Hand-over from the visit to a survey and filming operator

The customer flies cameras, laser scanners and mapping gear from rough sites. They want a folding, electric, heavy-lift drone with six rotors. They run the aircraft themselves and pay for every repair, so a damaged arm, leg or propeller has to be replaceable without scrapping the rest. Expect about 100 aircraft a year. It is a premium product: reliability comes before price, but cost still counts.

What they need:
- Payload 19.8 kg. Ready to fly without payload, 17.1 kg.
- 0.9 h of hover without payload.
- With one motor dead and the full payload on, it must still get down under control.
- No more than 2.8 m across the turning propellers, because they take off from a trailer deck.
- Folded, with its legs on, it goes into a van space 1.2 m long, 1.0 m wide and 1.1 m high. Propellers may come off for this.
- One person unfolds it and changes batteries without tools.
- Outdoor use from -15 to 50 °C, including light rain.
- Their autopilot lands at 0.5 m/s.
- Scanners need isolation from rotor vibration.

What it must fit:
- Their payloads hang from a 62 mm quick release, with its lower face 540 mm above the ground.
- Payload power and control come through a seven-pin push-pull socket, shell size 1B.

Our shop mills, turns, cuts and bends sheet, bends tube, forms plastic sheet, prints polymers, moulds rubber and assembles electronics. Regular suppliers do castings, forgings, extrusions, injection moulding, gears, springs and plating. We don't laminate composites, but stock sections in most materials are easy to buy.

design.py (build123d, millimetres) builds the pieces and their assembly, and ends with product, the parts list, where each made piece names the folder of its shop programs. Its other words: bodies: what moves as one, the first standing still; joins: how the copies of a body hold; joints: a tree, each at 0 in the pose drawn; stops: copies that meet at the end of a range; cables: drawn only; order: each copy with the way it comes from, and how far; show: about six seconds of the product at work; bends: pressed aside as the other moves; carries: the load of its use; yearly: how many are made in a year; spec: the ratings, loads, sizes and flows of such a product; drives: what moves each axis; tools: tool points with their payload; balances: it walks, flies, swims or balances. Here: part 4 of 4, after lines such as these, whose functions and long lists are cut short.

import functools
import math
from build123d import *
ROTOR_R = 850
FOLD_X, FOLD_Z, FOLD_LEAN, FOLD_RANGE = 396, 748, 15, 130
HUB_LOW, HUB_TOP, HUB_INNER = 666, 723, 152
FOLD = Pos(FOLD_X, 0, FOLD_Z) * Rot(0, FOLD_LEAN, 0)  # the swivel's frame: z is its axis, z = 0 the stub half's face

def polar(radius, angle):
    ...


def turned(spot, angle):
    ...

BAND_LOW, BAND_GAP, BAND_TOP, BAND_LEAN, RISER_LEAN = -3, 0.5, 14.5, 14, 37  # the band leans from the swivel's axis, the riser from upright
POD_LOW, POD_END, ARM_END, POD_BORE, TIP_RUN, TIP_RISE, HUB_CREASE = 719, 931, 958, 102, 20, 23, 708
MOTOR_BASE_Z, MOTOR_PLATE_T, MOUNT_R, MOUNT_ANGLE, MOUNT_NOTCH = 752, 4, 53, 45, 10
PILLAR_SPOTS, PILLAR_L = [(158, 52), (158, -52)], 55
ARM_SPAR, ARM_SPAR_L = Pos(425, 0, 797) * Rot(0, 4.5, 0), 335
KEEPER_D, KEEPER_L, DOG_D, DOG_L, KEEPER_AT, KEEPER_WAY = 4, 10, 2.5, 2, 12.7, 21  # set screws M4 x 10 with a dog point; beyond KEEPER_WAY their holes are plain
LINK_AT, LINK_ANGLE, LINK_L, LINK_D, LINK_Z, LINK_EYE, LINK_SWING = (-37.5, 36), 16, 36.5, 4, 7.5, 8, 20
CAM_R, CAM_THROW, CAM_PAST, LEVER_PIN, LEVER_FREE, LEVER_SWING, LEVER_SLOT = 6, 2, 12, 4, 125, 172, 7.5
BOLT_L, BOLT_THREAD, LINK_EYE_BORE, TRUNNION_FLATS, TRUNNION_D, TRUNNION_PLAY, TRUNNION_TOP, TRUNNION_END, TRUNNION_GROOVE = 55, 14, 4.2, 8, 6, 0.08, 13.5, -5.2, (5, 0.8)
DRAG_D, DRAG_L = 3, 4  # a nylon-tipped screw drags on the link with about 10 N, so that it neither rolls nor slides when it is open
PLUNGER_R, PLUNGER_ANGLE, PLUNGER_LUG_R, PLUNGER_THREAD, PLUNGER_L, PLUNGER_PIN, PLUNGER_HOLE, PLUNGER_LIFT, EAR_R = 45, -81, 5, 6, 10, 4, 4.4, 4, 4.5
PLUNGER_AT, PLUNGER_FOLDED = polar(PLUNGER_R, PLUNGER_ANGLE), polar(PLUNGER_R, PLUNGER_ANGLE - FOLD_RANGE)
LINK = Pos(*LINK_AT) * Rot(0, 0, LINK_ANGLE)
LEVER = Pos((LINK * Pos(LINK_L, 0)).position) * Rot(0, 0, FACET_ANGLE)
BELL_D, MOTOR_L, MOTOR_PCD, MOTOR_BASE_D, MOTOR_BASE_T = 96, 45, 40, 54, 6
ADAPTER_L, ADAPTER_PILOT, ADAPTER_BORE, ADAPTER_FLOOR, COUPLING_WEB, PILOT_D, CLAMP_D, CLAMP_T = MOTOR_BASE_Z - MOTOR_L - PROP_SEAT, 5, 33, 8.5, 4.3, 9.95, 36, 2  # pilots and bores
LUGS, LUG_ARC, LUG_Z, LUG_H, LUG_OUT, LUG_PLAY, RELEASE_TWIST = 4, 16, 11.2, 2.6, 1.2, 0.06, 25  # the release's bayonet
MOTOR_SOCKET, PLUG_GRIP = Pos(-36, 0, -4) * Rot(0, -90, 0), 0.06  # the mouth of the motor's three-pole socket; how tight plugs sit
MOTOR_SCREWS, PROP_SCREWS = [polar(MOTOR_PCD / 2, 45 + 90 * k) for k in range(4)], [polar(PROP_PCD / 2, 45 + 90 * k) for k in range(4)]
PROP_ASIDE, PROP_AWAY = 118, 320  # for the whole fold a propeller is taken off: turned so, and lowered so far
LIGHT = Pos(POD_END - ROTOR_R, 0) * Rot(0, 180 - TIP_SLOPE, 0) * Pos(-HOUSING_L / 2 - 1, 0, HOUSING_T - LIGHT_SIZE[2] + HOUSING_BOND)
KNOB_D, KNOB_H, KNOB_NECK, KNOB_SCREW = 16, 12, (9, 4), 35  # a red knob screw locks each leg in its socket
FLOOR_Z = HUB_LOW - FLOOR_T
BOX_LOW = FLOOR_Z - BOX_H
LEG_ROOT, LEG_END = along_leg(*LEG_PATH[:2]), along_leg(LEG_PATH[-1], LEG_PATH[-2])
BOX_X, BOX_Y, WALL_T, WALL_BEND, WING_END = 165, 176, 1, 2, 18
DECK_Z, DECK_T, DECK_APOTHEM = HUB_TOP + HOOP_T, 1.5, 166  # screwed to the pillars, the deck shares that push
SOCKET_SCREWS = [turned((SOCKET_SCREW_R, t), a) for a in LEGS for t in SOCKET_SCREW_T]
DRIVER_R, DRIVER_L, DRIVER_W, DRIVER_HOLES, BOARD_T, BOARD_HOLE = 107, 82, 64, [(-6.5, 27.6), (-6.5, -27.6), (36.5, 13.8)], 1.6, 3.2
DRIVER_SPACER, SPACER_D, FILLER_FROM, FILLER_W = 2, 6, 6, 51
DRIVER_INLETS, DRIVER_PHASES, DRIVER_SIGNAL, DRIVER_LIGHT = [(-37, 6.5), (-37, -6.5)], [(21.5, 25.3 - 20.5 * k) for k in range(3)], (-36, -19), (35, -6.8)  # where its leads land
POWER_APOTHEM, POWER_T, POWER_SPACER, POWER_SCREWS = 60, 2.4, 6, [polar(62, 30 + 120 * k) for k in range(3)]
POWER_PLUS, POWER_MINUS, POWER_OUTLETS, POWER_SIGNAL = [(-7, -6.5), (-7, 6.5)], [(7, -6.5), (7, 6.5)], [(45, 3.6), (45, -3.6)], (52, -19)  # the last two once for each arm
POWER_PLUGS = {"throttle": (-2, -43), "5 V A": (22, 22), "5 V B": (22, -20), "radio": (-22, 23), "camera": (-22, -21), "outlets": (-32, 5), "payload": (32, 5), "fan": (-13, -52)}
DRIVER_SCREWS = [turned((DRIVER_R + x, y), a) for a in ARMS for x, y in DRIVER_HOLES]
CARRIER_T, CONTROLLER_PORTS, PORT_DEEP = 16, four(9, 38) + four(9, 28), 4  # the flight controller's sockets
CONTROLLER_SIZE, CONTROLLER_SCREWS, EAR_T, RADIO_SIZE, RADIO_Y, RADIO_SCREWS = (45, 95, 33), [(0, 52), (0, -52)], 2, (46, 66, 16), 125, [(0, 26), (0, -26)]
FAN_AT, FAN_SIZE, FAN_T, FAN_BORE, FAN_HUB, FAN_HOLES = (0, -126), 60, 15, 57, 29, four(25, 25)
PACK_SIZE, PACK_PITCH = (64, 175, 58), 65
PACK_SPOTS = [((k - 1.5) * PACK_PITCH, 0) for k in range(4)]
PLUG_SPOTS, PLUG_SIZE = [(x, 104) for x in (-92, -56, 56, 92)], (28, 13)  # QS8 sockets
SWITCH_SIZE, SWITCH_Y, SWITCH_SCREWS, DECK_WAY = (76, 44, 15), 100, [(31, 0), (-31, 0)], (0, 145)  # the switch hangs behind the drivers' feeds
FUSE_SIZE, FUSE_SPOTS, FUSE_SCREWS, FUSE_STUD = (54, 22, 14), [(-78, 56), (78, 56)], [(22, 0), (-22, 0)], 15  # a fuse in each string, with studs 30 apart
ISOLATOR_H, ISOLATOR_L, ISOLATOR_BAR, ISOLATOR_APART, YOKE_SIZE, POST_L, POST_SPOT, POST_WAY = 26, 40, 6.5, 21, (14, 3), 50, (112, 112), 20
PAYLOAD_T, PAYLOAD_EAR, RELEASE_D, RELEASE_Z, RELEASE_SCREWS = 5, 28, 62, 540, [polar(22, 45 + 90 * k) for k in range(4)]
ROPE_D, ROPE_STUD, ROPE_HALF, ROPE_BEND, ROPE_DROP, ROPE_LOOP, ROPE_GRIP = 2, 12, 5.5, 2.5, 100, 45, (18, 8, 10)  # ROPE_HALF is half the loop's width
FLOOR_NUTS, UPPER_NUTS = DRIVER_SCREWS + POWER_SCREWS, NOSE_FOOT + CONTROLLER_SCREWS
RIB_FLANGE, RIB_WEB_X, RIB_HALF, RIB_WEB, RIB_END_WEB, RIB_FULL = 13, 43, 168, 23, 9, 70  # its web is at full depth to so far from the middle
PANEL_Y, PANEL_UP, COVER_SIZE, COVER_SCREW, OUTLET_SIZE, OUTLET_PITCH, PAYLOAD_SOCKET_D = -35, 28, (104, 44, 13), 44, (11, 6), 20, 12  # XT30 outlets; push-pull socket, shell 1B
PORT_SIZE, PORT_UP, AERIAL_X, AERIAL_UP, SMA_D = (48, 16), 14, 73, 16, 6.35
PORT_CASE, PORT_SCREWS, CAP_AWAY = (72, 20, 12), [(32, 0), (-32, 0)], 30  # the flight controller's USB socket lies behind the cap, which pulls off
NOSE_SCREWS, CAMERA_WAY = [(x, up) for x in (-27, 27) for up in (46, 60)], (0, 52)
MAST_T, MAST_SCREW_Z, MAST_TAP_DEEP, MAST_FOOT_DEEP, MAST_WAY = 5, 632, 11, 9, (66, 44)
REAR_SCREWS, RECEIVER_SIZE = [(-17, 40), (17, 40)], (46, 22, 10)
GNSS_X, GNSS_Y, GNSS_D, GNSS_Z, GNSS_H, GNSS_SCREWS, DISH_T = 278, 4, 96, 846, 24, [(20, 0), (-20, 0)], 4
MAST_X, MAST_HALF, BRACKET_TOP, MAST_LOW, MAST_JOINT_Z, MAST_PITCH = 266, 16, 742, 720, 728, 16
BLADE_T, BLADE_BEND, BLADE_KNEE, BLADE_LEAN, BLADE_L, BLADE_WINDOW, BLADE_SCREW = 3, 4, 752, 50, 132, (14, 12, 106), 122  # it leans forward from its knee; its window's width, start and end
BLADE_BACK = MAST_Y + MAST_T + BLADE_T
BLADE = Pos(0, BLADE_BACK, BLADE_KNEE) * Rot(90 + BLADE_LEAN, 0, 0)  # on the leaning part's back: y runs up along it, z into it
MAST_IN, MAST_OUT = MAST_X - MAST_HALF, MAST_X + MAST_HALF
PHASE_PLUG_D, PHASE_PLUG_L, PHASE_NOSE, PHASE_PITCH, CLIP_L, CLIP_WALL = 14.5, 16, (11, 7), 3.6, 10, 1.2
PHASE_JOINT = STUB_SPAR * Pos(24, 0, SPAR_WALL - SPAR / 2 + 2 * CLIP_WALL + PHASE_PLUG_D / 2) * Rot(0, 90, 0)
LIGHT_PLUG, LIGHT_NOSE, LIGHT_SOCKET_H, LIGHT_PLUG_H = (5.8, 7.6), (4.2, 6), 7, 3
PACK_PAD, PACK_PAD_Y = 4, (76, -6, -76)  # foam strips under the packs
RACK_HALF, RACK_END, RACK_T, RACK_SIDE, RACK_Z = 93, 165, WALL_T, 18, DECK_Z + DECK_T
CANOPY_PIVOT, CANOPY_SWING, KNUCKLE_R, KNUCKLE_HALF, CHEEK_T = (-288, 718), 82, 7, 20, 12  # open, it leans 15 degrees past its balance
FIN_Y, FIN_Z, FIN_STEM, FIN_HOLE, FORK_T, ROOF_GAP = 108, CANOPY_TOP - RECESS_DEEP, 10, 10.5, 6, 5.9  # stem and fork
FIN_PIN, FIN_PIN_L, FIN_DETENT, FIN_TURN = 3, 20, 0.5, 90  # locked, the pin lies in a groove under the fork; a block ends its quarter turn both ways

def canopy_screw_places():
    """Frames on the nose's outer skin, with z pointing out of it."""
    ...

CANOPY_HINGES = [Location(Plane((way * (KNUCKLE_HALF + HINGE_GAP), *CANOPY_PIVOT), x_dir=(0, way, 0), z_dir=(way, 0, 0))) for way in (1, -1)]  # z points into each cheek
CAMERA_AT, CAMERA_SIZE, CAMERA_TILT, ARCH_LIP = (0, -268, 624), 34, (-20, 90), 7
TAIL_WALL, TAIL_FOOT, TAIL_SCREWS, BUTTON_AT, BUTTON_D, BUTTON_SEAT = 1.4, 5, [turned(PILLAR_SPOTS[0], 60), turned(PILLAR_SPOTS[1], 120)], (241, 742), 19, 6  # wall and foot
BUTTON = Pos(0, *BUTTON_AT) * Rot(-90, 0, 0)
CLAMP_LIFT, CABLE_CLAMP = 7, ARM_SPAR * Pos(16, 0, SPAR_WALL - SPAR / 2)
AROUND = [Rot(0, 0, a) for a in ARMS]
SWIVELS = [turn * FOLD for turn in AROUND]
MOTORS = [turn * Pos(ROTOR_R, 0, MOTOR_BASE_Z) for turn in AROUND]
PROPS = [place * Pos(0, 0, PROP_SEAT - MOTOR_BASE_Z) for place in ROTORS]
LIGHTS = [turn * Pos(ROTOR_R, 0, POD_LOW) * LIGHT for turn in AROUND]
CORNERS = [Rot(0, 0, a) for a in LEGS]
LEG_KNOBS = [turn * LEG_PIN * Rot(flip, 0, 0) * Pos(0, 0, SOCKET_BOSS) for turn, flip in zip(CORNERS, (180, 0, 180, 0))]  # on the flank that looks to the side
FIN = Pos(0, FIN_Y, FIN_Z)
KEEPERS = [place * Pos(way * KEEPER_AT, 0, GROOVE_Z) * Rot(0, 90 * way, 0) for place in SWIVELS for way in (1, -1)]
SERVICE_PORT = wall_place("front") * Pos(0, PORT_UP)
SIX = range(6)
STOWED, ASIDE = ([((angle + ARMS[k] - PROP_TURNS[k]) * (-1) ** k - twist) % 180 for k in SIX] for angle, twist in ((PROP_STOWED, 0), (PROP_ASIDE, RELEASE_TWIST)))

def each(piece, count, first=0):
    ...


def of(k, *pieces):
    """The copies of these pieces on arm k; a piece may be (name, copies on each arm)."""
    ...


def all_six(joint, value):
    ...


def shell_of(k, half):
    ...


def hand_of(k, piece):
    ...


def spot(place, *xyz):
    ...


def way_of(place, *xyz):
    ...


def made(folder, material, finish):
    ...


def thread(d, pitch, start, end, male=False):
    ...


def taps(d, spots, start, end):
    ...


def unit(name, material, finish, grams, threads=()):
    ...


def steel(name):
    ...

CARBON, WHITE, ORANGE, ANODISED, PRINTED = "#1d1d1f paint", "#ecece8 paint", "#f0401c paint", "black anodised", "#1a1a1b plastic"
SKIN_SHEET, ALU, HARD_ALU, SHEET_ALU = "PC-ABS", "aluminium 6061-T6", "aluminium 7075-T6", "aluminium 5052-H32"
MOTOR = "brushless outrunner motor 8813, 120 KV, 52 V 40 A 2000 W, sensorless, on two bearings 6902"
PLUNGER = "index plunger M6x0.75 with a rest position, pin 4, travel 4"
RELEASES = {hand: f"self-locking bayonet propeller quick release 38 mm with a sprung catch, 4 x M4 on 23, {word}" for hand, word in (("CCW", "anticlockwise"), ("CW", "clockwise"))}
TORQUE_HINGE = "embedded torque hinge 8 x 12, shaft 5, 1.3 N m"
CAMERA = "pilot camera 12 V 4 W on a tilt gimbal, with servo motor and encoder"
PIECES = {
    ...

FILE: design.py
    "Mast bracket": made("mast_bracket", ALU, ANODISED), "Mast cleat": made("mast_cleat", ALU, ANODISED),
    "Right mast": made("right_mast", SHEET_ALU, ANODISED), "Left mast": made("left_mast", SHEET_ALU, ANODISED),
    "Antenna cradle": made("antenna_cradle", "PA12", PRINTED),
    "Battery rack": made("battery_rack", SHEET_ALU, ANODISED),
    "Battery pad": made("battery_pad", "foam", "black rubber"), "Lip pad": made("lip_pad", "foam", "black rubber"),
    "Motor driver board": made("driver_board", "FR4", "green plastic"),
    "Power board": made("power_board", "FR4", "green plastic"),
    "Canopy": made("canopy", "ABS", CARBON), "Canopy rib": made("canopy_rib", "ABS", "black plastic"),
    "Canopy leaf": made("canopy_leaf", "PA12", PRINTED),
    "Nose bracket": made("nose_bracket", "PA12", PRINTED),
    "Tail cover": made("tail_cover", "PA12", PRINTED),
    "Roof pad": made("roof_pad", "foam", "black rubber"),
    "Fin": made("fin", "PA12", PRINTED), "Fin seal": made("fin_seal", "foam", "black rubber"),
    "Motor stator": unit(MOTOR, "steel", "copper", 225, taps(4, MOTOR_SCREWS, 0, -MOTOR_BASE_T)),
    "Motor bearing": unit(MOTOR, "steel", "steel", 15),
    "Motor bell": unit(MOTOR, "aluminium", "copper", 145, taps(4, PROP_SCREWS, -MOTOR_L, 8 - MOTOR_L)),
    "Propeller CCW": unit("carbon propeller 31.5 x 9.2 in, two blades, anticlockwise", "carbon fibre", CARBON, 100),
    "Propeller CW": unit("carbon propeller 31.5 x 9.2 in, two blades, clockwise", "carbon fibre", CARBON, 100),
    **{f"Propeller coupling {hand}": unit(name, "aluminium", ANODISED, 17) for hand, name in RELEASES.items()},
    **{f"Propeller adapter {hand}": unit(RELEASES[hand], "aluminium", finish, 30, taps(4, PROP_SCREWS, 0, ADAPTER_FLOOR)) for hand, finish in (("CCW", "aluminium"), ("CW", ANODISED))},
    "Motor plug": unit("keyed motor plug, three poles, 60 A", "PA6", "#e8c020 plastic", 4),
    "Phase plug": unit("keyed three-pole plug MT60, 60 A", "PA6", "#e8c020 plastic", 4), "Phase socket": unit("keyed three-pole socket MT60, 60 A", "PA6", "#e8c020 plastic", 4),
    "Light plug": unit("two-pole latching plug, pitch 2.5, 3 A", "PA6", "white plastic", 0.3), "Light socket": unit("two-pole board socket for a latching plug, pitch 2.5, 3 A", "PA6", "white plastic", 0.4),
    "Plug clip": unit("self-adhesive spring clip for 14 to 15 mm", "PA6", "white plastic", 0.8),
    "Gap filler": unit("two-part thermal gap filler, 3 W/mK, dispensed and cured in place", "silicone", "#8fa3b8 plastic", 9),
    "Fan": unit("axial fan 60 x 15, 12 V 1.5 W, IP55, with lead and plug", "PBT", "black plastic", 30),
    "Service socket": unit("USB-C panel socket in its case, with lead", "ABS", PRINTED, 10, taps(3, PORT_SCREWS, 0, -8)),
    "Pivot bush": unit("wrapped plain bush 25 x 28 x 20, aluminium-backed PTFE, 100 MPa, ISO 3547", "aluminium", "aluminium", 6.5),
    "Keeper screw": unit("set screw with dog point ISO 4028 M4x10, A2, thread lock", "stainless steel 304", "blackened steel", 0.6, [thread(KEEPER_D, 0.7, (0, 0, DOG_L), (0, 0, KEEPER_L), True)]),
    "Drag screw": unit("set screw M3x4 with a nylon tip, A2, thread lock", "stainless steel 304", "blackened steel", 0.15, [thread(DRAG_D, 0.5, (0, 0, 0.6), (0, 0, DRAG_L), True)]),
    "Latch link": unit("swing bolt M4x55, eye 8 x 4, bore 4.2, A2", "stainless steel 304", "blackened steel", 6, [thread(LINK_D, 0.7, (LINK_L - BOLT_L + BOLT_THREAD, 0, 0), (LINK_L - BOLT_L, 0, 0), True)]),
    "Latch springs": unit("stack of 12 disc springs 8 x 4.2 x 0.4, in pairs, stainless, free length 6, 345 N at 5.3", "stainless steel 301", "stainless steel", 1.4),
    "Latch nut": steel("ISO10511 M4"), "Rope nut": steel("ISO10511 M4"), "Trunnion clip": steel("DIN6799 5"), "Fan screw": steel("ISO7380 M4x25"), "Fan nut": steel("ISO10511 M4"),
    "Hinge barrel": unit(TORQUE_HINGE, "zinc", "zinc steel", 2.5), "Hinge spindle": unit(TORQUE_HINGE, "steel", "steel", 3.8),
    "Lever pin": unit("slotted spring pin ISO 8752 4 x 14, heavy duty, A2", "stainless steel 304", "stainless steel", 0.8),
    "Plunger body": unit(PLUNGER, "stainless steel 304", "blackened steel", 2, [thread(PLUNGER_THREAD, 0.75, (0, 0, 0), (0, 0, -PLUNGER_L), True)]),
    "Plunger knob": unit(PLUNGER, "stainless steel 304", "#c4202a paint", 4),
    "Leaf insert": {"bought": "INSERT M3x4"},
    "Tip light": unit("LED navigation light 12 V 1 W, potted, with leads", "PC", "clear", 3),
    "Pillar": unit("hexagon standoff M4 x 55, female-female, 7 across flats, aluminium", "aluminium", "aluminium", 5, taps(4, [(0, 0)], 0, 14) + taps(4, [(0, 0)], PILLAR_L, PILLAR_L - 14)),
    "Payload post": unit("hexagon standoff M4 x 50, female-female, 7 across flats, aluminium", "aluminium", ANODISED, 4, taps(4, [(0, 0)], 0, 14) + taps(4, [(0, 0)], POST_L, POST_L - 14)),
    "Driver spacer": unit("nylon spacer 3.2 x 6 x 2", "PA6", "white plastic", 0.05),
    "Board spacer": unit("nylon spacer 3.2 x 6 x 6", "PA6", "white plastic", 0.2),
    "Flight controller": unit("flight controller on its carrier, triple inertial unit, 5 V 2.5 W", "aluminium", "#e07818 paint", 75),
    "Radio": unit("telemetry and video radio 2.4 GHz, 12 V 5 W", "aluminium", "dark grey paint", 70, taps(3, RADIO_SCREWS, 0, -8)),
    "Receiver": unit("dual satellite receiver, 5 V 1 W", "aluminium", "dark grey paint", 20, taps(3, [(x, 0) for x, _ in REAR_SCREWS], 0, -8)),
    "Main switch": unit("solid-state main switch 60 V 300 A, anti-spark, with studs for both poles and a current sensor", "aluminium", "dark grey paint", 95, taps(3, SWITCH_SCREWS, 0, -8)),
    "Main fuse": unit("bolt-down fuse 150 A 58 V in its holder", "PA6", "black plastic", 24, taps(3, FUSE_SCREWS, 0, -8)),
    "Main button": unit("latching stop and power push button 19 mm, 60 V 1 A, IP67", "stainless steel 304", "stainless steel", 16, [thread(BUTTON_D, 1, (0, 0, 0), (0, 0, -14), True)]),
    "Button nut": unit("hex lock nut M19x1, 22 across flats", "stainless steel 304", "stainless steel", 3, [thread(BUTTON_D, 1, (0, 0, 0), (0, 0, 3))]),
    "Battery pack": unit("semi-solid lithium-ion battery pack 6S 22.2 V 17 Ah, 5 C lasting and 10 C for 10 s, with protection and thermistor", "lithium cells", PRINTED, 1300),
    "Battery plug": unit("anti-spark plug QS8, two poles, 150 A", "PA6", "black plastic", 12),
    "Battery socket": unit("panel socket QS8, two poles, 150 A", "PA6", "black plastic", 12),
    "Battery strap": unit("hook-and-loop battery strap 20 mm", "fabric", "black", 12),
    "Isolator": unit("wire-rope isolator 40 x 26, 80 N", "stainless steel 304", "stainless steel", 22, taps(4, [(0, 0)], 0, ISOLATOR_BAR) + taps(4, [(0, 0)], ISOLATOR_H, ISOLATOR_H - ISOLATOR_BAR)),
    "Payload release": unit("payload quick release 62 mm, 25 kg", "aluminium", ANODISED, 115, taps(4, RELEASE_SCREWS, 0, -9)),
    "Payload rope": unit("stainless steel rope 2 mm, 200 long, with a swaged M4x12 stud and a self-locking adjustable grip, 45 kg", "stainless steel 304", "stainless steel", 20, [thread(4, 0.7, (0, 0, 0), (0, 0, ROPE_STUD), True)]),
    "Camera yoke": unit(CAMERA, "aluminium", ANODISED, 50),
    "Camera head": unit(CAMERA, "aluminium", ANODISED, 35),
    "Satellite antenna": unit("multi-band satellite antenna 96 mm, 5 V", "ABS", PRINTED, 85, taps(3, GNSS_SCREWS, 0, 8)),
    "Rod antenna": unit("rod antenna 2.4 GHz, with SMA bulkhead elbow", "ABS", PRINTED, 22, [thread(SMA_D, 0.706, (0, 0, 0), (0, 0, -8), True)]),
    "Antenna nut": unit("SMA nut 1/4-36", "stainless steel 304", "stainless steel", 0.5, [thread(SMA_D, 0.706, (0, 0, 0), (0, 0, 2))]),
    "Payload socket": unit("push-pull panel socket, shell 1B, 7 pins, 7 A", "stainless steel 304", "chrome", 10, [thread(PAYLOAD_SOCKET_D, 1, (0, 0, 0), (0, 0, -9), True)]),
    "Payload socket nut": unit("hex lock nut M12x1, 14 across flats", "stainless steel 304", "chrome", 1.5, [thread(PAYLOAD_SOCKET_D, 1, (0, 0, 0), (0, 0, 2.5))]),
    "Power outlet": unit("panel socket XT30, two poles, 30 A", "PA6", "#e8c020 plastic", 3),
    "Service port cap": unit("rubber blanking cap 48 x 16", "rubber EPDM", "black rubber", 7),
    "Thumb screw": unit("knurled thumb screw M3x8, aluminium", "aluminium", "red anodised", 2, [thread(3, 0.5, (0, 0, 0), (0, 0, -8), True)]),
    "Clinch nut": {"bought": "CLINCH M3"}, "Floor nut": {"bought": "CLINCH M3"}, "Upper floor nut": {"bought": "CLINCH M3"},
    "Grommet": {**unit("push-in rubber grommet with a tapered lip, for a 10 mm hole, bore 7, panels of 1 to 1.5 mm", "rubber", "black rubber", 0.65), "flexible": True},
    "Cable clamp": unit("flat cable clamp 15 x 4, self-adhesive", "PA6", "white plastic", 1),
    "Fin pin": unit("slotted spring pin ISO 8752 3 x 20, heavy duty, A2", "stainless steel 304", "stainless steel", 0.7),
    "Fin washer": {**unit("wave spring washer 10 x 16 x 0.2, for 10 mm shaft, 30 N", "stainless steel 304", "stainless steel", 0.2), "flexible": True},
    "Fin clip": steel("DIN6799 8"), "Cradle screw": steel("TAPPING 2.9x13"), "Guard screw": steel("TAPPING 2.9x13"),
    "Leg knob": unit("knob screw M5x35, A2, with a fluted aluminium knob 16 mm, nylon patch", "stainless steel 304", "red anodised", 11, [thread(5, 0.8, (0, 0, 0), (0, 0, -KNOB_SCREW), True)]),
    **{f"{name} screw, thread lock": steel(size) for size, names in {
        "ISO4762 M4x10": ["Motor plate", "Coupling"], "ISO4762 M4x20": ["Propeller"],
        "ISO7380 M4x8": ["Socket", "Isolator", "Yoke"], "ISO7380 M4x10": ["Motor"], "ISO7380 M4x12": ["Belly", "Post", "Floor", "Deck", "Rack", "Payload plate", "Release"], "ISO7380 M4x16": ["Tail"],
        "ISO7380 M3x6": ["Radio", "Controller", "Switch", "Fuse", "Wall", "Receiver"], "ISO7380 M3x8": ["Driver", "Mast", "Mast foot", "Nose flange"], "ISO7380 M3x10": ["Cleat", "Bracket"], "ISO7380 M3x12": ["Power board"],
    }.items() for name in names},
    "Antenna screw, nylon patch": steel("ISO7380 M3x10"), "Service socket screw, nylon patch": steel("ISO7380 M3x6"), "Canopy screw, nylon patch": steel("ISO7380 M3x6"),  # liquid thread lock would crack their ABS
    **{name: steel("TAPPING 2.9x9.5") for name in ("Camera screw", "Nose screw", "Wall post screw", "Belly edge screw")},
}

bodies = {"frame": [], "canopy": ["Canopy-1", "Canopy leaf-1", *each("Canopy rib", 2), *each("Leaf insert", 4), *each("Canopy screw, nylon patch", 4), *each("Hinge spindle", 2)], "fin": ["Fin-1", "Fin seal-1", "Fin pin-1", "Fin clip-1", "Fin washer-1"], "camera": ["Camera head-1"], "port cap": ["Service port cap-1"]}
BODY_SHELLS = ["Body upper shell-1", "Body lower shell-1"]
joins = [[*BODY_SHELLS, "glue"], [BODY_SHELLS[0], "Top hoop-1", "glue"], [BODY_SHELLS[1], "Floor plate-1", "glue"]]
joins += [["Fin seal-1", "Fin-1", "glue"], ["Fin pin-1", "Fin-1", "press"], ["Fin clip-1", "Fin-1", "snap"]]
joins += [[*of(k, "Foot", "Leg"), "glue"] for k in range(4)]
joins += [[copy, other, "glue"] for piece, other in (("Hinge barrel", "Nose bracket-1"), ("Hinge spindle", "Canopy leaf-1")) for copy in each(piece, 2)]

joins += [[f"Clinch nut-{n + 1}", "Left wall-1" if n > 1 else "Right wall-1", "press"] for n in range(4)]
joins += [[nut, "Floor plate-1", "press"] for nut in each("Floor nut", len(FLOOR_NUTS)) + each("Upper floor nut", len(UPPER_NUTS))]
joins += [[rib, "Floor plate-1", "glue"] for rib in each("Floor rib", 2)] + [["Belly blister-1", "Belly plate-1", "glue"], ["Deck liner-1", "Deck plate-1", "glue"], ["Canopy-1", "Canopy leaf-1", "glue"]]
joins += [[insert, "Canopy leaf-1", "press"] for insert in each("Leaf insert", 4)] + [[rib, other, "glue"] for rib in each("Canopy rib", 2) for other in ("Canopy-1", "Canopy leaf-1")]
joins += [[grommet, sheet, "snap"] for grommet, sheet in zip(each("Grommet", 4), ("Right wall-1", "Left wall-1", "Front wall-1", "Deck plate-1"))]
joins += [[outlet, "Left wall-1", "glue"] for outlet in each("Power outlet", 3)] + [[pad, "Battery rack-1", "glue"] for pad in each("Battery pad", 3) + each("Lip pad", 2)] + [[pad, "Tail cover-1", "glue"] for pad in each("Roof pad", 2)]
joins += [join for n in range(1, 5) for join in ([f"Battery socket-{n}", "Deck plate-1", "glue"], [f"Battery plug-{n}", f"Battery socket-{n}", "press"])]  # a plug is held by its sprung contacts, and pulls out by hand
joins += [[f"Battery strap-{n}", other, "tie"] for n in range(1, 5) for other in ("Battery rack-1", f"Battery pack-{n}")]  # a strap is drawn tight and closes by hook and loop
CANOPY_DIP = round(math.degrees((FIN_DETENT + 0.05) / (FIN_Y - CANOPY_PIVOT[0])), 2)  # as the pin rides out of its groove, it draws the canopy down onto the foam
joints = [
    {"name": "fin", "type": "hinge", "on": "canopy", "moves": "fin", "at": spot(FIN, 0, 0, 0), "axis": [0, 0, 1], "range": [0, FIN_TURN], "after": {"canopy": -CANOPY_DIP}, "holds_by": ["Fin pin-1", "Tail cover-1"]},
    {"name": "canopy", "type": "hinge", "on": "frame", "moves": "canopy", "at": [0, *CANOPY_PIVOT], "axis": [1, 0, 0], "range": [-CANOPY_DIP, CANOPY_SWING], "after": {"fin": FIN_TURN}, "holds_by": of(0, "Hinge spindle", "Hinge barrel")},
    {"name": "camera tilt", "type": "hinge", "on": "frame", "moves": "camera", "at": list(CAMERA_AT), "axis": [1, 0, 0], "range": list(CAMERA_TILT)},
    {"name": "port cap", "type": "slide", "on": "frame", "moves": "port cap", "at": spot(SERVICE_PORT, 0, 0, 0), "axis": [0, -1, 0], "range": [0, CAP_AWAY], "comes_out": True, "holds_by": ["Service port cap-1", "Front wall-1"]},
]
stops = [{"joint": "canopy", "at": CANOPY_SWING, "between": ["Canopy leaf-1", "Nose bracket-1"]}, *[{"joint": "fin", "at": angle, "between": ["Fin pin-1", "Tail cover-1"]} for angle in (0, FIN_TURN)]]
drives = [{"joint": "camera tilt", "by": ["Camera yoke-1", "Camera head-1"], "rated": 0.03, "peak": 0.06, "speed": 120}]
for k, swivel in enumerate(SWIVELS):
    n, up, twist = k + 1, way_of(swivel, 0, 0, 1), RELEASE_TWIST * (1 if k % 2 else -1)
    arm_shells = [shell_of(k, half) for half in ("upper", "lower")]
    bodies[f"arm {n}"] = [*arm_shells, *of(k, "Arm spar", "Root former", "Neck former", "Pod frame", "Arm hinge half", "Pivot bush", ("Keeper screw", 2), "Cable clamp", "Plunger body", "Motor plate", "Bell guard", ("Guard screw", 4), "Motor stator", "Motor plug", "Pod ring", "Light housing", "Tip light", ("Motor bearing", 2), ("Motor plate screw, thread lock", 4), ("Motor screw, thread lock", 4))]
    bodies[f"rotor {n}"] = [hand_of(k, "Propeller coupling"), *of(k, "Motor bell", ("Coupling screw, thread lock", 4))]
    bodies[f"propeller {n}"] = [hand_of(k, "Propeller"), hand_of(k, "Propeller adapter"), *of(k, "Propeller clamp plate", ("Propeller screw, thread lock", 4))]
    bodies[f"link {n}"], bodies[f"lever {n}"], bodies[f"plunger {n}"] = of(k, "Latch link", "Latch trunnion", "Trunnion clip", "Drag screw", "Latch springs", "Latch nut"), of(k, "Latch lever", "Lever pin"), of(k, "Plunger knob")
    joins += [[*arm_shells, "glue"], [f"Gap filler-{n}", "Floor plate-1", "glue"], [*of(k, "Tip light", "Light housing"), "glue"]]
    joins += [[rib, other, "glue"] for rib in of(k, ("Root rib", 2)) for other in (f"Stub spar-{n}", "Floor plate-1", "Top hoop-1")]
    joins += [[*of(k, piece, "Stub spar"), "glue"] for piece in ("Stub hinge half", "Stub former", "Plug clip")]
    joins += [[*of(k, piece, "Arm spar"), "glue"] for piece in ("Arm hinge half", "Root former", "Neck former", "Pod frame", "Cable clamp")]
    joins += [[copy, shell, "glue"] for copy in of(k, "Stub hinge half", "Stub former") for shell in BODY_SHELLS]
    joins += [[copy, shell, "glue"] for copy in of(k, "Arm hinge half", "Root former", "Neck former") for shell in arm_shells]
    joins += [[copy, arm_shells[1], "glue"] for copy in of(k, "Pod ring", "Light housing")]
    joins += [[*of(k, a, b), "press"] for a, b in (("Pivot bush", "Arm hinge half"), ("Lever pin", "Latch lever"), ("Phase socket", "Phase plug"))]
    joins += [[*of(k, "Trunnion clip", "Latch trunnion"), "snap"], [*of(k, "Plug clip", "Phase plug"), "clamp"]]
    joins += [[*of(k, "Motor plug", "Motor stator"), "press"]]  # the plugs are held by their sprung contacts
    joins += [[*of(k, "Light socket", "Motor driver board"), "glue"], [*of(k, "Light plug", "Light socket"), "press"]]  # the socket is soldered to its board
    joints += [
        {"name": f"fold {n}", "type": "hinge", "on": "frame", "moves": f"arm {n}", "at": spot(swivel, 0, 0, 0), "axis": way_of(swivel, 0, 0, -1), "range": [0, FOLD_RANGE],
         "after": {f"lever {n}": LEVER_FREE, f"link {n}": LINK_SWING, f"plunger {n}": PLUNGER_LIFT, f"rotor {n}": ASIDE[k], f"propeller {n}.turn": twist, f"propeller {n}.slide": PROP_AWAY}, "holds_by": of(k, "Plunger knob", "Stub hinge half")},
        {"name": f"rotor {n}", "type": "hinge", "on": f"arm {n}", "moves": f"rotor {n}", "at": spot(MOTORS[k], 0, 0, -MOTOR_L / 2), "axis": [0, 0, -1 if k % 2 else 1]},
        {"name": f"propeller {n}", "type": "turn-slide", "on": f"rotor {n}", "moves": f"propeller {n}", "at": spot(PROPS[k], 0, 0, ADAPTER_FLOOR), "axis": [0, 0, -1],
         "range": {"turn": sorted((0, twist)), "slide": [0, PROP_AWAY]}, "after": {f"propeller {n}.turn": twist}, "comes_out": True,
         "holds_by": [hand_of(k, "Propeller adapter"), hand_of(k, "Propeller coupling")]},
        {"name": f"link {n}", "type": "hinge", "on": "frame", "moves": f"link {n}", "at": spot(swivel * LINK, 0, 0, LINK_Z), "axis": up, "range": [0, LINK_SWING], "after": {f"lever {n}": LEVER_FREE}, "holds_by": "hand"},
        {"name": f"lever {n}", "type": "hinge", "on": f"link {n}", "moves": f"lever {n}", "at": spot(swivel * LEVER, 0, 0, LINK_Z), "axis": up, "range": [0, LEVER_SWING], "holds_by": of(k, "Latch lever", "Arm hinge half")},
        {"name": f"plunger {n}", "type": "slide", "on": f"arm {n}", "moves": f"plunger {n}", "at": spot(swivel, *PLUNGER_AT, BAND_TOP), "axis": up, "range": [0, PLUNGER_LIFT], "holds_by": of(k, "Plunger knob", "Plunger body")},
    ]
    stops += [{"joint": f"fold {n}", "at": angle, "between": of(k, "Arm hinge half", "Stub hinge half")} for angle in (0, FOLD_RANGE)]
    stops += [{"joint": f"link {n}", "at": LINK_SWING, "between": of(k, "Latch link", "Stub hinge half")}]
    drives += [{"joint": f"rotor {n}", "by": of(k, "Motor stator", "Motor bell"), "rated": 3.2, "peak": 4.5, "speed": 4200 * 6}]  # 4,200 rpm at full thrust, which 120 rpm a volt still give on empty packs; loaded hover asks 2.4 N m, full thrust 4.5, and hover with a rotor out 3.5


def put(copies, way=None, travel=30):
    return {"put": [copies] if isinstance(copies, str) else copies, **({"from": list(way), "travel": travel} if way else {})}


def group(name, *steps):
    return {"group": name, "steps": list(steps)}


ABOVE, BELOW, AHEAD, BEHIND = (0, 0, 1), (0, 0, -1), (0, -1, 0), (0, 1, 0)
# Every lead is soldered to its board or plug on the bench. An arm's leads are laid in before its halves are bonded, and are drawn through the pin and the stub as it goes on;
# the bus leads have ring lugs, and are bolted to the switch with the deck held 70 mm above its place. The order lists no leads
order = [put("Floor plate-1"), put(each("Floor nut", len(FLOOR_NUTS)), BELOW), put(each("Upper floor nut", len(UPPER_NUTS)), ABOVE), put(each("Leg socket", 4), BELOW), put(each("Socket screw, thread lock", len(SOCKET_SCREWS)), ABOVE),
         put(each("Mast bracket", 2), BELOW, 70), put(each("Mast foot screw, thread lock", 4), ABOVE), put(each("Mast cleat", 2), AHEAD, 10), put(each("Cleat screw, thread lock", 4), BEHIND, 12)]
order += [put(BODY_SHELLS[1], ABOVE, 40)]
for k, turn in enumerate(AROUND):
    out, inward = way_of(turn, 1, 0, 0), way_of(turn, -1, 0, 0)
    order += [group(f"spar {k + 1}", put(of(k, "Stub spar")), put(of(k, "Plug clip"), inward, 45), put(of(k, "Stub former"), out, 100),
                    *[put(rib, way_of(turn, 0, way, 0)) for rib, way in zip(of(k, ("Root rib", 2)), (1, -1))], put(of(k, ("Pillar", 2)), inward, 15)), put(f"@spar {k + 1}", ABOVE, 80)]
order += [put(each("Floor rib", 2), BELOW), put(each("Floor screw, thread lock", 12), BELOW), put(BODY_SHELLS[0], ABOVE, 70)]
order += [put("Top hoop-1", ABOVE), put(["Flight controller-1", "Radio-1"], BELOW), put(each("Radio screw, thread lock", 2), ABOVE), put(each("Controller screw, thread lock", 2), BELOW),
          put(each("Driver spacer", len(DRIVER_SCREWS)), ABOVE), {"put": each("Gap filler", 6), "in_place": "poured"}, put(each("Motor driver board", 6), ABOVE, 70), put(each("Light socket", 6), ABOVE),
          put(each("Driver screw, thread lock", len(DRIVER_SCREWS)), ABOVE), put(each("Board spacer", 3), ABOVE), put("Power board-1", ABOVE, 70), put(each("Power board screw, thread lock", 3), ABOVE)]
for k, swivel in enumerate(SWIVELS):
    n, up, down, along, back = k + 1, *(way_of(swivel, 0, 0, way) for way in (1, -1)), *(way_of(swivel * LINK, way, 0, 0) for way in (1, -1))
    order += [
        group(f"hinge {n}", put(of(k, "Stub hinge half")), put(of(k, "Latch trunnion"), up), put(of(k, "Trunnion clip"), back, 10), put(of(k, "Thrust ring"), up, 40)), put(f"@hinge {n}", way_of(AROUND[k] * Rot(0, RISER_LEAN, 0), 0, 0, 1), 95),
        group(f"arm {n}", put(of(k, "Arm spar")), put(of(k, "Cable clamp"), way_of(AROUND[k] * ARM_SPAR, -1, 0, 0)),
              *[put(of(k, piece), way_of(AROUND[k] * ARM_SPAR, 1, 0, 0), far) for piece, far in (("Root former", 240), ("Neck former", 80), ("Pod frame", 50))],
              group(f"arm hinge {n}", put(of(k, "Arm hinge half")), put(of(k, "Pivot bush"), up, 75), put(of(k, "Plunger body", "Plunger knob"), up)), put(f"@arm hinge {n}", down, 60),
              {"put": [shell_of(k, "lower")], "path": [way_of(swivel, 42, 0, 0), [0, 0, -80]]}, put(shell_of(k, "upper"), ABOVE, 70),
              put(of(k, "Pod ring"), BELOW), *[put(of(k, piece), way_of(LIGHTS[k], 0, 0, 1)) for piece in ("Light housing", "Tip light")]),
        put(f"@arm {n}", up, 40), *[put(screw, way_of(place, 0, 0, 1), 25) for screw, place in zip(of(k, ("Keeper screw", 2)), KEEPERS[2 * k:])],
        put(of(k, "Latch link"), along, 80), put(of(k, "Drag screw"), up, 10), put(of(k, "Latch springs"), back, 20), put(of(k, "Latch nut"), back, 15), put(of(k, "Latch lever"), along), put(of(k, "Lever pin"), up, 15),
        *[{"put": of(k, piece), "path": [way_of(AROUND[k], *move) for move in ((-45, 0, 0), (-30, 0, 20), (0, 0, 60))]} for piece in ("Phase plug", "Phase socket")],
        put(of(k, "Light plug"), ABOVE),
        group(f"motor {n}", put(of(k, "Motor stator", "Motor bell", ("Motor bearing", 2))), put(of(k, "Bell guard"), ABOVE, 45), put(of(k, "Motor plate"), ABOVE),
              put(of(k, ("Motor screw, thread lock", 4), ("Guard screw", 4)), ABOVE), put(of(k, "Motor plug"), way_of(MOTORS[k], -1, 0, 0), 10)),
        put(f"@motor {n}", BELOW, 60), put(of(k, ("Motor plate screw, thread lock", 4)), BELOW, 50),
    ]
order += [
    group("nose", put("Nose bracket-1"), put(["Camera yoke-1", "Camera head-1"], BELOW), put(each("Camera screw", 4), AHEAD, 12), put("Front wall-1", BEHIND), put("Grommet-3", BEHIND, 10), put(each("Nose screw", 4), BEHIND),
          put(["Service socket-1", *each("Wall post", 2, 2)], BEHIND), put(each("Service socket screw, nylon patch", 2) + each("Wall post screw", 4, 4), AHEAD, 12), put("Service port cap-1", AHEAD)),
    put("@nose", AHEAD, 40), put(each("Nose flange screw, thread lock", 2), BELOW),
    group("rear wall", put("Rear wall-1"), put(["Receiver-1", *each("Wall post", 2)], AHEAD), put(each("Receiver screw, thread lock", 2) + each("Wall post screw", 4), BEHIND), put(each("Rod antenna", 2), BEHIND), put(each("Antenna nut", 2), AHEAD)),
    put("@rear wall", BEHIND, 40),
]
for k, (name, out, inward) in enumerate((("Right", (1, 0, 0), (-1, 0, 0)), ("Left", (-1, 0, 0), (1, 0, 0)))):
    sockets = [put(each("Power outlet", 3), out)] if k else [put("Payload socket-1", out), put("Payload socket nut-1", inward)]
    order += [
        group(f"{name} side", put(f"{name} wall-1"), put(of(k, ("Clinch nut", 2)), inward), put(of(k, "Grommet"), inward, 10), *sockets, put(of(k, "Cover gasket"), out), put(of(k, "Panel cover"), out), put(of(k, ("Thumb screw", 2)), out)),
        put(f"@{name} side", BELOW, 90), put(of(k, "Bracket screw, thread lock"), inward),
        group(f"{name} mast", put(of(k, "Antenna cradle")), put(of(k, "Satellite antenna"), ABOVE), put(of(k, ("Antenna screw, nylon patch", 2)), BELOW), put(f"{name} mast-1", way_of(BLADE, 0, 0, 1)),
              put(of(k, ("Cradle screw", 2)), way_of(BLADE, 0, 0, 1))),
        put(f"@{name} mast", ABOVE), put(of(k, ("Mast screw, thread lock", 2)), BEHIND),
    ]
order += [put(of(k, ("Wall screw, thread lock", 4)), way_of(turn, 1, 0, 0), 10) for k, turn in enumerate(CORNERS)]
order += [
    group("belly", put("Belly plate-1"), put("Belly blister-1", ABOVE), put(each("Isolator bracket", 4), ABOVE), put(each("Isolator", 8), ABOVE), put(each("Isolator screw, thread lock", 8), BELOW), put(each("Isolator yoke", 4), ABOVE),
          put(each("Yoke screw, thread lock", 8), ABOVE), put(each("Payload post", 4), BELOW, 50), put(each("Post screw, thread lock", 4), ABOVE),
          group("payload mount", put("Payload plate-1"), put("Payload release-1", BELOW), put(each("Release screw, thread lock", 4), ABOVE), put(each("Payload rope", 2), BELOW), put(each("Rope nut", 2), ABOVE)), put("@payload mount", BELOW), put(each("Payload plate screw, thread lock", 4), BELOW)),
    put("@belly", BELOW, 40), put(each("Belly screw, thread lock", len(SOCKET_SCREWS)) + each("Belly edge screw", 4), BELOW),
]
for k, turn in enumerate(CORNERS):
    order += [put(of(k, "Leg"), way_of(turn * LEG_ROOT, 0, 0, 1), 40), put(of(k, "Leg knob"), way_of(LEG_KNOBS[k], 0, 0, 1), KNOB_SCREW), put(of(k, "Foot"), way_of(turn * LEG_END, 0, 0, -1), 60)]
order += [
    group("deck", put("Deck plate-1"), put("Deck liner-1", BELOW), put("Grommet-4", ABOVE, 10), put(["Main switch-1", *each("Main fuse", 2)], BELOW), put(each("Switch screw, thread lock", 2) + each("Fuse screw, thread lock", 4), ABOVE), put(each("Battery socket", 4), ABOVE),
          put("Fan-1", ABOVE), put(each("Fan screw", 2), ABOVE), put(each("Fan nut", 2), BELOW)),
    put("@deck", ABOVE), put(each("Deck screw, thread lock", 6), ABOVE),
    put("Battery rack-1", ABOVE), put(each("Battery pad", 3), ABOVE), *[put(of(k, "Lip pad"), (-way, 0, 0), 10) for k, way in enumerate((1, -1))],
    group("tail", put("Tail cover-1"), put("Main button-1", BEHIND), put("Button nut-1", AHEAD), put(each("Roof pad", 2), ABOVE)), put("@tail", ABOVE), put(each("Rack screw, thread lock", 4) + each("Tail screw, thread lock", 2), ABOVE),
    put(each("Battery pack", 4), ABOVE, 70), {"put": each("Battery strap", 4), "in_place": "threaded"}, put(each("Battery plug", 4), ABOVE),
    group("leaf", put("Canopy leaf-1"), *[put(f"Leaf insert-{n + 1}", way_of(place, 0, 0, 1), 8) for n, place in enumerate(canopy_screw_places())]),
    put("@leaf", ABOVE), *[put(of(k, "Hinge barrel", "Hinge spindle"), way_of(place, 0, 0, 1)) for k, place in enumerate(CANOPY_HINGES)],
    group("canopy", put("Canopy-1"), put(each("Canopy rib", 2), BELOW, 190), group("fin", put("Fin-1"), put("Fin seal-1", BELOW, 25)), put("@fin", ABOVE, 40), put("Fin washer-1", BELOW, 40), put("Fin clip-1", (-1, 0, 0), 14), put("Fin pin-1", (1, 0, 0), 20)),
    {"put": ["@canopy"], "path": [[0, -0.6, -0.6], [0, -14, 0], [0, 0, 190]]},
    *[put(f"Canopy screw, nylon patch-{n + 1}", way_of(place, 0, 0, 1), 12) for n, place in enumerate(canopy_screw_places())],
]
for k in SIX:
    order += [
        put(hand_of(k, "Propeller coupling"), BELOW), put(of(k, ("Coupling screw, thread lock", 4)), BELOW),
        group(f"propeller {k + 1}", put(hand_of(k, "Propeller adapter")), put(hand_of(k, "Propeller"), BELOW), put(of(k, "Propeller clamp plate"), BELOW), put(of(k, ("Propeller screw, thread lock", 4)), BELOW)),
        {**put(f"@propeller {k + 1}", BELOW), "turn": {"at": spot(PROPS[k], 0, 0, 0), "axis": [0, 0, -1 if k % 2 else 1], "angle": RELEASE_TWIST}},
    ]

# ---------------------------------------------------------------- electrics
# Bus, 44.4 V (flown from 50.4 down to 42; the motors take 35 to 52), 105 A in loaded hover, 170 A lasting, and 290 A for seconds of full thrust on empty packs: two pairs of packs in series, each pair with a 150 A fuse in its link,
#   on leads of 10 mm2; both poles go over the main switch's studs to the power board. The latching button opens the main switch, and so cuts all six drives.
# Motors 1 to 6, 40 A each from the bus and 57 A peak in a phase: XT60 socket on the power board, 3.3 mm2 pair, own driver, three silicone-covered 2.5 mm2 phases to an MT60 plug at the stub's mouth,
#   and on through the hollow pivot to the motor's keyed plug, with slack enough to mate it outside the pod; the bell guard keeps that slack off the bell. They are sensorless, and have no brakes.
#   Throttle: flight controller, eight-core lead with the bus voltage, power board, a two-core lead to each driver.
# 12 V, 1 A on each driver: its gates and, through a 0.25 A fuse and a two-pole plug on the board, the arm's tip light.
# 5 V A and 5 V B, 1 A each, from the power board: the flight controller's two inputs; it feeds the receiver, which feeds both satellite antennas on their coaxial leads.
# 12 V A, 1 A, from a converter and fuse of its own on the power board: the radio alone, 0.42 A.
# 12 V B, 1 A, likewise: the camera with its tilt servo and encoder (0.33 A) and the fan (0.13 A), each behind a resettable fuse; video and tilt share one lead to the radio.
# Pack voltage through two 5 A fuses that break 1,500 A: the three outlets on the left, and the payload socket on the right, which has a control lead too.
# Sensors: inertial units and barometer in the flight controller; the main switch's current sensor and the service socket each have a lead to it.
RED, BLACK = "#b01c1c plastic", "black rubber"
HEAVY, PHASE, MULTICORE, THIN = 6.5, 3.6, 3.5, 2.4  # diameters
BEND, BEND_STEP = 3.6, math.radians(32)  # a bend's radius in diameters, and the angle from point to point in it
POWER_TOP, DRIVER_TOP, PLUG_LOW, SWITCH_LOW = HUB_LOW + POWER_SPACER + POWER_T, HUB_LOW + DRIVER_SPACER + BOARD_T, RACK_Z - 14, DECK_Z - SWITCH_SIZE[2]
LOW_LOOP, HIGH_LOOP, LINK_LOOP, BAY_Z, POLE = 685, 686, 690, 637, 7  # heights at which leads run over the boards and under the floor; half a QS8's pitch
XT60_HIGH, BUS_LOOPS = 28, (720.5, 713)  # a mated XT60 with its solder cups; the heights of a pole's two leads from the switch
FEED_LOOP = POWER_TOP + XT60_HIGH + BEND * PHASE  # a feed leaves its plug straight, and turns 7 mm under the deck
PORTS = dict(zip(("receiver", "radio", "throttle", "payload", "5 V A", "current", "service", "5 V B"), CONTROLLER_PORTS))
RADIO_Z, RECEIVER_Y, RECEIVER_Z, PANEL_Z = FLOOR_Z - RADIO_SIZE[2] / 2, BOX_Y - WALL_T - RECEIVER_SIZE[2] / 2, BOX_LOW + REAR_SCREWS[0][1], BOX_LOW + PANEL_UP
ARM_CLAMPED = spot(CABLE_CLAMP, 30, 0, CLAMP_LIFT)[::2]
SLACK = [spot(ARM_SPAR, 90 + 30 * k, 0, 11 * (-1) ** k)[::2] for k in range(8)] + [(772, 776), (779, 752)]
ARM_RUN = [(290, 697), *[spot(FOLD, 0, 0, up)[::2] for up in (-53, 44)], ARM_CLAMPED, *SLACK]  # x and z of an arm's four leads, side by side


def lead(d, finish, *corners, place=Pos(), body="frame", beyond=0):
    """A cable with a round bend at each corner. What lies further out than beyond moves with the body."""
    spots = [(place * Pos(*corner)).position for corner in corners]
    runs = [b - a for a, b in zip(spots, spots[1:])]
    rooms = [run.length * (0.98 if k in (0, len(runs) - 1) else 0.495) for k, run in enumerate(runs)]
    points = [(0, spots[0], runs[0].normalized())]
    for k in range(1, len(runs)):
        come, go = runs[k - 1].normalized(), runs[k].normalized()
        angle, inward = math.radians(come.get_angle(go)), (go - come * go.dot(come)).normalized()
        reach = min(d * max(BEND * math.tan(angle / 2), 2), rooms[k - 1], rooms[k])
        radius, steps = reach / math.tan(angle / 2), math.ceil(angle / BEND_STEP)
        for a in (angle * n / steps for n in range(steps + 1)):
            points += [(k, spots[k] + come * (radius * math.sin(a) - reach) + inward * radius * (1 - math.cos(a)), come * math.cos(a) + inward * math.sin(a))]
    points += [(-1, spots[-1], runs[-1].normalized())]
    return {"d": d, "finish": finish, "through": [[body if abs(corners[k][0]) > beyond else "frame", [round(v, 3) for v in p], [round(v, 4) for v in way]] for k, p, way in points]}


def arch(start, start_z, end, end_z, height):
    """The corners of a lead that leaves one terminal and meets another square to both."""
    return (*start, start_z), (*start, height), (*end, height), (*end, end_z)


def through_floor(plug, way, height=LOW_LOOP, low=BAY_Z, aside=0, past=()):
    """From a plug of the power board, past the feeds' plugs, between two drivers, and down through the floor."""
    down = turned((112, aside), way)
    return (*POWER_PLUGS[plug], POWER_TOP), *[(*corner, height) for corner in (POWER_PLUGS[plug], *past, turned((66, aside), way), down)], (*down, low)


def controller(port, low=BAY_Z):
    return (*PORTS[port], low), (*PORTS[port], FLOOR_Z - CARRIER_T + PORT_DEEP)


cables = []
for (pack_x, _), (x, y) in zip(PACK_SPOTS, PLUG_SPOTS):
    pack_top = RACK_Z + RACK_T + PACK_PAD + PACK_SIZE[2]
    cables += [lead(HEAVY, RED if way * x < 0 else BLACK, *arch((pack_x + way * 16, y - 44), pack_top, (x + way * POLE, y), RACK_Z + 22, pack_top + 22)) for way in (1, -1)]
switch_z, switch_front = SWITCH_LOW + SWITCH_SIZE[2] / 2, SWITCH_Y - SWITCH_SIZE[1] / 2
for way, (inner, y), (outer, _), (fuse_x, fuse_y) in zip((-1, 1), PLUG_SPOTS[1:3], PLUG_SPOTS[::3], FUSE_SPOTS):
    cables += [
        *[lead(HEAVY, RED, *arch((x - side * POLE, y), PLUG_LOW, (fuse_x + side * FUSE_STUD, fuse_y), DECK_Z - FUSE_SIZE[2], LINK_LOOP)) for x, side in ((outer, way), (inner, -way))],
        lead(HEAVY, RED, *arch((inner - way * POLE, y), PLUG_LOW, (way * POLE, switch_front + 8), SWITCH_LOW, HIGH_LOOP + 2)),
        lead(HEAVY, BLACK, *arch((outer + way * POLE, y), PLUG_LOW, (way * 24, SWITCH_Y + 16), SWITCH_LOW, HIGH_LOOP + 2)),
    ]
cables += [lead(HEAVY, finish, (x, y, POWER_TOP), (x, y, z), (x, switch_front, z)) for finish, pole in ((RED, POWER_PLUS), (BLACK, POWER_MINUS)) for (x, y), z in zip(pole, BUS_LOOPS)]
for k, turn in enumerate(AROUND):
    on_driver = lambda spot: (DRIVER_R + spot[0], spot[1])
    along_arm = lambda y: [(x, y, z) for x, z in ARM_RUN]
    cables += [lead(PHASE, finish, *arch(outlet, POWER_TOP, on_driver(inlet), DRIVER_TOP, FEED_LOOP), place=turn) for finish, outlet, inlet in zip((RED, BLACK), POWER_OUTLETS, DRIVER_INLETS)]
    cables += [lead(THIN, BLACK, *arch(POWER_SIGNAL, POWER_TOP, on_driver(DRIVER_SIGNAL), DRIVER_TOP, HIGH_LOOP), place=turn)]
    for pad, y, angle in zip(DRIVER_PHASES, (5.2, 1.3, -5.2), (60, 180, 300)):
        pole = lambda z: spot(PHASE_JOINT, *polar(PHASE_PITCH, angle), z)
        cables += [lead(PHASE, BLACK, (*on_driver(pad), DRIVER_TOP), (*on_driver(pad), LOW_LOOP), pole(-PHASE_PLUG_L - 12), pole(-PHASE_PLUG_L), place=turn),
                   lead(PHASE, BLACK, pole(PHASE_PLUG_L), pole(PHASE_PLUG_L + 20), *along_arm(y), *[spot(MOTORS[0] * MOTOR_SOCKET, 0, y, behind) for behind in (26, 10)], place=turn, body=f"arm {k + 1}", beyond=FOLD_X)]
    cables += [lead(THIN, RED, (*on_driver(DRIVER_LIGHT), DRIVER_TOP + LIGHT_SOCKET_H + LIGHT_PLUG_H), (*on_driver(DRIVER_LIGHT), LINK_LOOP), *along_arm(-1.95)[:-1], (ROTOR_R - 33, 0, 776), (ROTOR_R + 5, 0, 759), (POD_END - 10, 0, 759), spot(Pos(ROTOR_R, 0, POD_LOW) * LIGHT, 0, 0, 0),
                    place=turn, body=f"arm {k + 1}", beyond=FOLD_X)]

radio_x, beside_rib, camera_z, wall_z, outlet_x = RADIO_SIZE[0] / 2, RIB_WEB_X - 9, BOX_LOW + CAMERA_WAY[1], BOX_LOW + MAST_WAY[1], 11 - BOX_X
to_camera = lambda x: [(x, 16 - BOX_Y, camera_z), (x, -215, camera_z), (x, -245, 665), (x, CAMERA_AT[1] + 1, 665)]
cables += [
    lead(MULTICORE, BLACK, *through_floor("throttle", 270, HIGH_LOOP, aside=4), *controller("throttle")),
    lead(THIN, RED, *through_floor("5 V A", 30), *controller("5 V A")),
    lead(THIN, RED, *through_floor("5 V B", 330, aside=2), *controller("5 V B")),
    lead(THIN, RED, *through_floor("radio", 150), *[(-beside_rib, RADIO_Y - 10, z) for z in (BAY_Z, RADIO_Z)], (-radio_x, RADIO_Y - 10, RADIO_Z)),
    lead(THIN, RED, *through_floor("camera", 270, low=camera_z, aside=-3, past=[(-9, -33)]), *to_camera(1.4)),
    lead(THIN, BLACK, (-radio_x, RADIO_Y - 24, RADIO_Z), (-beside_rib, RADIO_Y - 24, RADIO_Z), (-beside_rib, -130, RADIO_Z), *to_camera(-1.4)),
    lead(THIN, BLACK, (-9, RADIO_Y - 20, FLOOR_Z - RADIO_SIZE[2]), (-9, RADIO_Y - 20, BAY_Z), *controller("radio")),
    lead(THIN, BLACK, (9, RECEIVER_Y - RECEIVER_SIZE[2] / 2, BAY_Z), *controller("receiver")),
    lead(THIN, BLACK, (-SWITCH_SIZE[0] / 2, switch_front + 4, switch_z), (-118, switch_front + 4, switch_z), (-118, switch_front + 4, BAY_Z - 4), *controller("current", BAY_Z - 4)),
    lead(THIN, BLACK, spot(SERVICE_PORT, 0, 0, WALL_T + PORT_CASE[2]), spot(SERVICE_PORT, 0, 0, 60), (*PORTS["service"], BOX_LOW + PORT_UP), controller("service")[1]),
    lead(THIN, RED, (*POWER_PLUGS["fan"], POWER_TOP), (*POWER_PLUGS["fan"], LINK_LOOP + 6), (0, FAN_AT[1] + 10, LINK_LOOP + 6), (0, FAN_AT[1] + 10, RACK_Z)),
    lead(MULTICORE, RED, *through_floor("payload", 330, LINK_LOOP + 8, PANEL_Z, 8, [(36, -19)]), (BOX_X - 35, PANEL_Y + 2, PANEL_Z), (BOX_X - 18, PANEL_Y + 2, PANEL_Z)),
    lead(THIN, BLACK, (BOX_X - 18, PANEL_Y - 2.5, PANEL_Z + 3), (BOX_X - 32, PANEL_Y - 2.5, PANEL_Z + 3), (BOX_X - 60, PANEL_Y - 35, BAY_Z - 5), (70, PANEL_Y - 35, BAY_Z - 5), *controller("payload", BAY_Z - 5)),
    lead(MULTICORE, RED, *through_floor("outlets", 210, LINK_LOOP + 8, PANEL_Z + 4, past=[(-36, -19)]), (outlet_x + 18, PANEL_Y - OUTLET_PITCH - 2.5, PANEL_Z), (outlet_x, PANEL_Y - OUTLET_PITCH - 2.5, PANEL_Z)),
    *[lead(THIN, RED, *[(outlet_x + out, y, PANEL_Z) for out, y in ((0, start), (9, start), (9, start + 17), (0, start + 17))]) for start in (PANEL_Y - OUTLET_PITCH + 1.5, PANEL_Y + 1.5)],
    lead(MULTICORE, BLACK, spot(BUTTON, 0, 0, -28), (*DECK_WAY, BUTTON_AT[1]), (*DECK_WAY, SWITCH_LOW + 3), (0, SWITCH_Y + SWITCH_SIZE[1] / 2, SWITCH_LOW + 3)),
]
for way in (1, -1):
    up_mast = [(RECEIVER_SIZE[0] / 2, RECEIVER_Y, RECEIVER_Z), (64, RECEIVER_Y, RECEIVER_Z), (135, MAST_WAY[0], wall_z), (200, MAST_WAY[0], wall_z), (MAST_IN + 3, BLADE_BACK + 4, 690), (MAST_IN + 3, BLADE_BACK + 4, BLADE_KNEE + 1),
               spot(BLADE, GNSS_X - MAST_HALF, 66, -3), (GNSS_X, GNSS_Y, GNSS_Z - 22), (GNSS_X, GNSS_Y, GNSS_Z)]
    to_aerial = [(radio_x, RADIO_Y + 12, RADIO_Z), (beside_rib, RADIO_Y + 12, RADIO_Z), (beside_rib, RADIO_Y + 12, BOX_LOW + AERIAL_UP), (AERIAL_X, RADIO_Y + 12, BOX_LOW + AERIAL_UP), (AERIAL_X, BOX_Y - 8, BOX_LOW + AERIAL_UP)]
    cables += [lead(THIN, BLACK, *[(way * x, y, z) for x, y, z in corners]) for corners in (up_mast, to_aerial)]

product = {
    "name": "Folding heavy-lift hexacopter drone",
    "yearly": 100,  # an estimate
    "balances": True,
    "pieces": PIECES, "bodies": bodies, "joins": joins, "joints": joints, "stops": stops, "drives": drives, "cables": cables, "order": order,
    "bends": [[pad, "Canopy-1"] for pad in each("Roof pad", 2)],
    "tools": [{"on": "Payload release-1", "at": [0, 0, RELEASE_Z], "payload_kg": 19.8}],
    "carries": [{"on": ["Payload release-1"], "newtons": 194}],
    "show": [
        {"move": {**all_six("lever", LEVER_FREE), **{f"rotor {k + 1}": STOWED[k] for k in SIX}}, "seconds": 0.4},
        {"move": {**all_six("link", LINK_SWING), **all_six("plunger", PLUNGER_LIFT)}, "seconds": 0.3},
        {"move": all_six("fold", 110), "seconds": 1.2},
        {"move": all_six("fold", 0), "seconds": 1.2},
        {"move": {**all_six("link", 0), **all_six("plunger", 0)}, "seconds": 0.3},
        {"move": all_six("lever", 0), "seconds": 0.3},
        {"move": {**all_six("rotor", 1440), "camera tilt": 70}, "seconds": 1.6, "steady": True},
        {"move": {**all_six("rotor", 2880), "camera tilt": 0}, "seconds": 1.4, "steady": True},
    ],
    # In hover without a payload the rotors ask 940 W in theory, and 1,500 W of the packs, of whose 1,510 Wh nine tenths are used
    "spec": {"grams": 17100, "volts": 44.4, "watts": 1500, "run_hours": 0.9, "celsius": [-15, 50], "use": "outdoor",
             "loads": [{"on": "Motor plate-1", "newtons": 120, "way": [0, 0, 1], "at": [ROTOR_R, 0, MOTOR_BASE_Z]}]},  # one rotor's full thrust
}
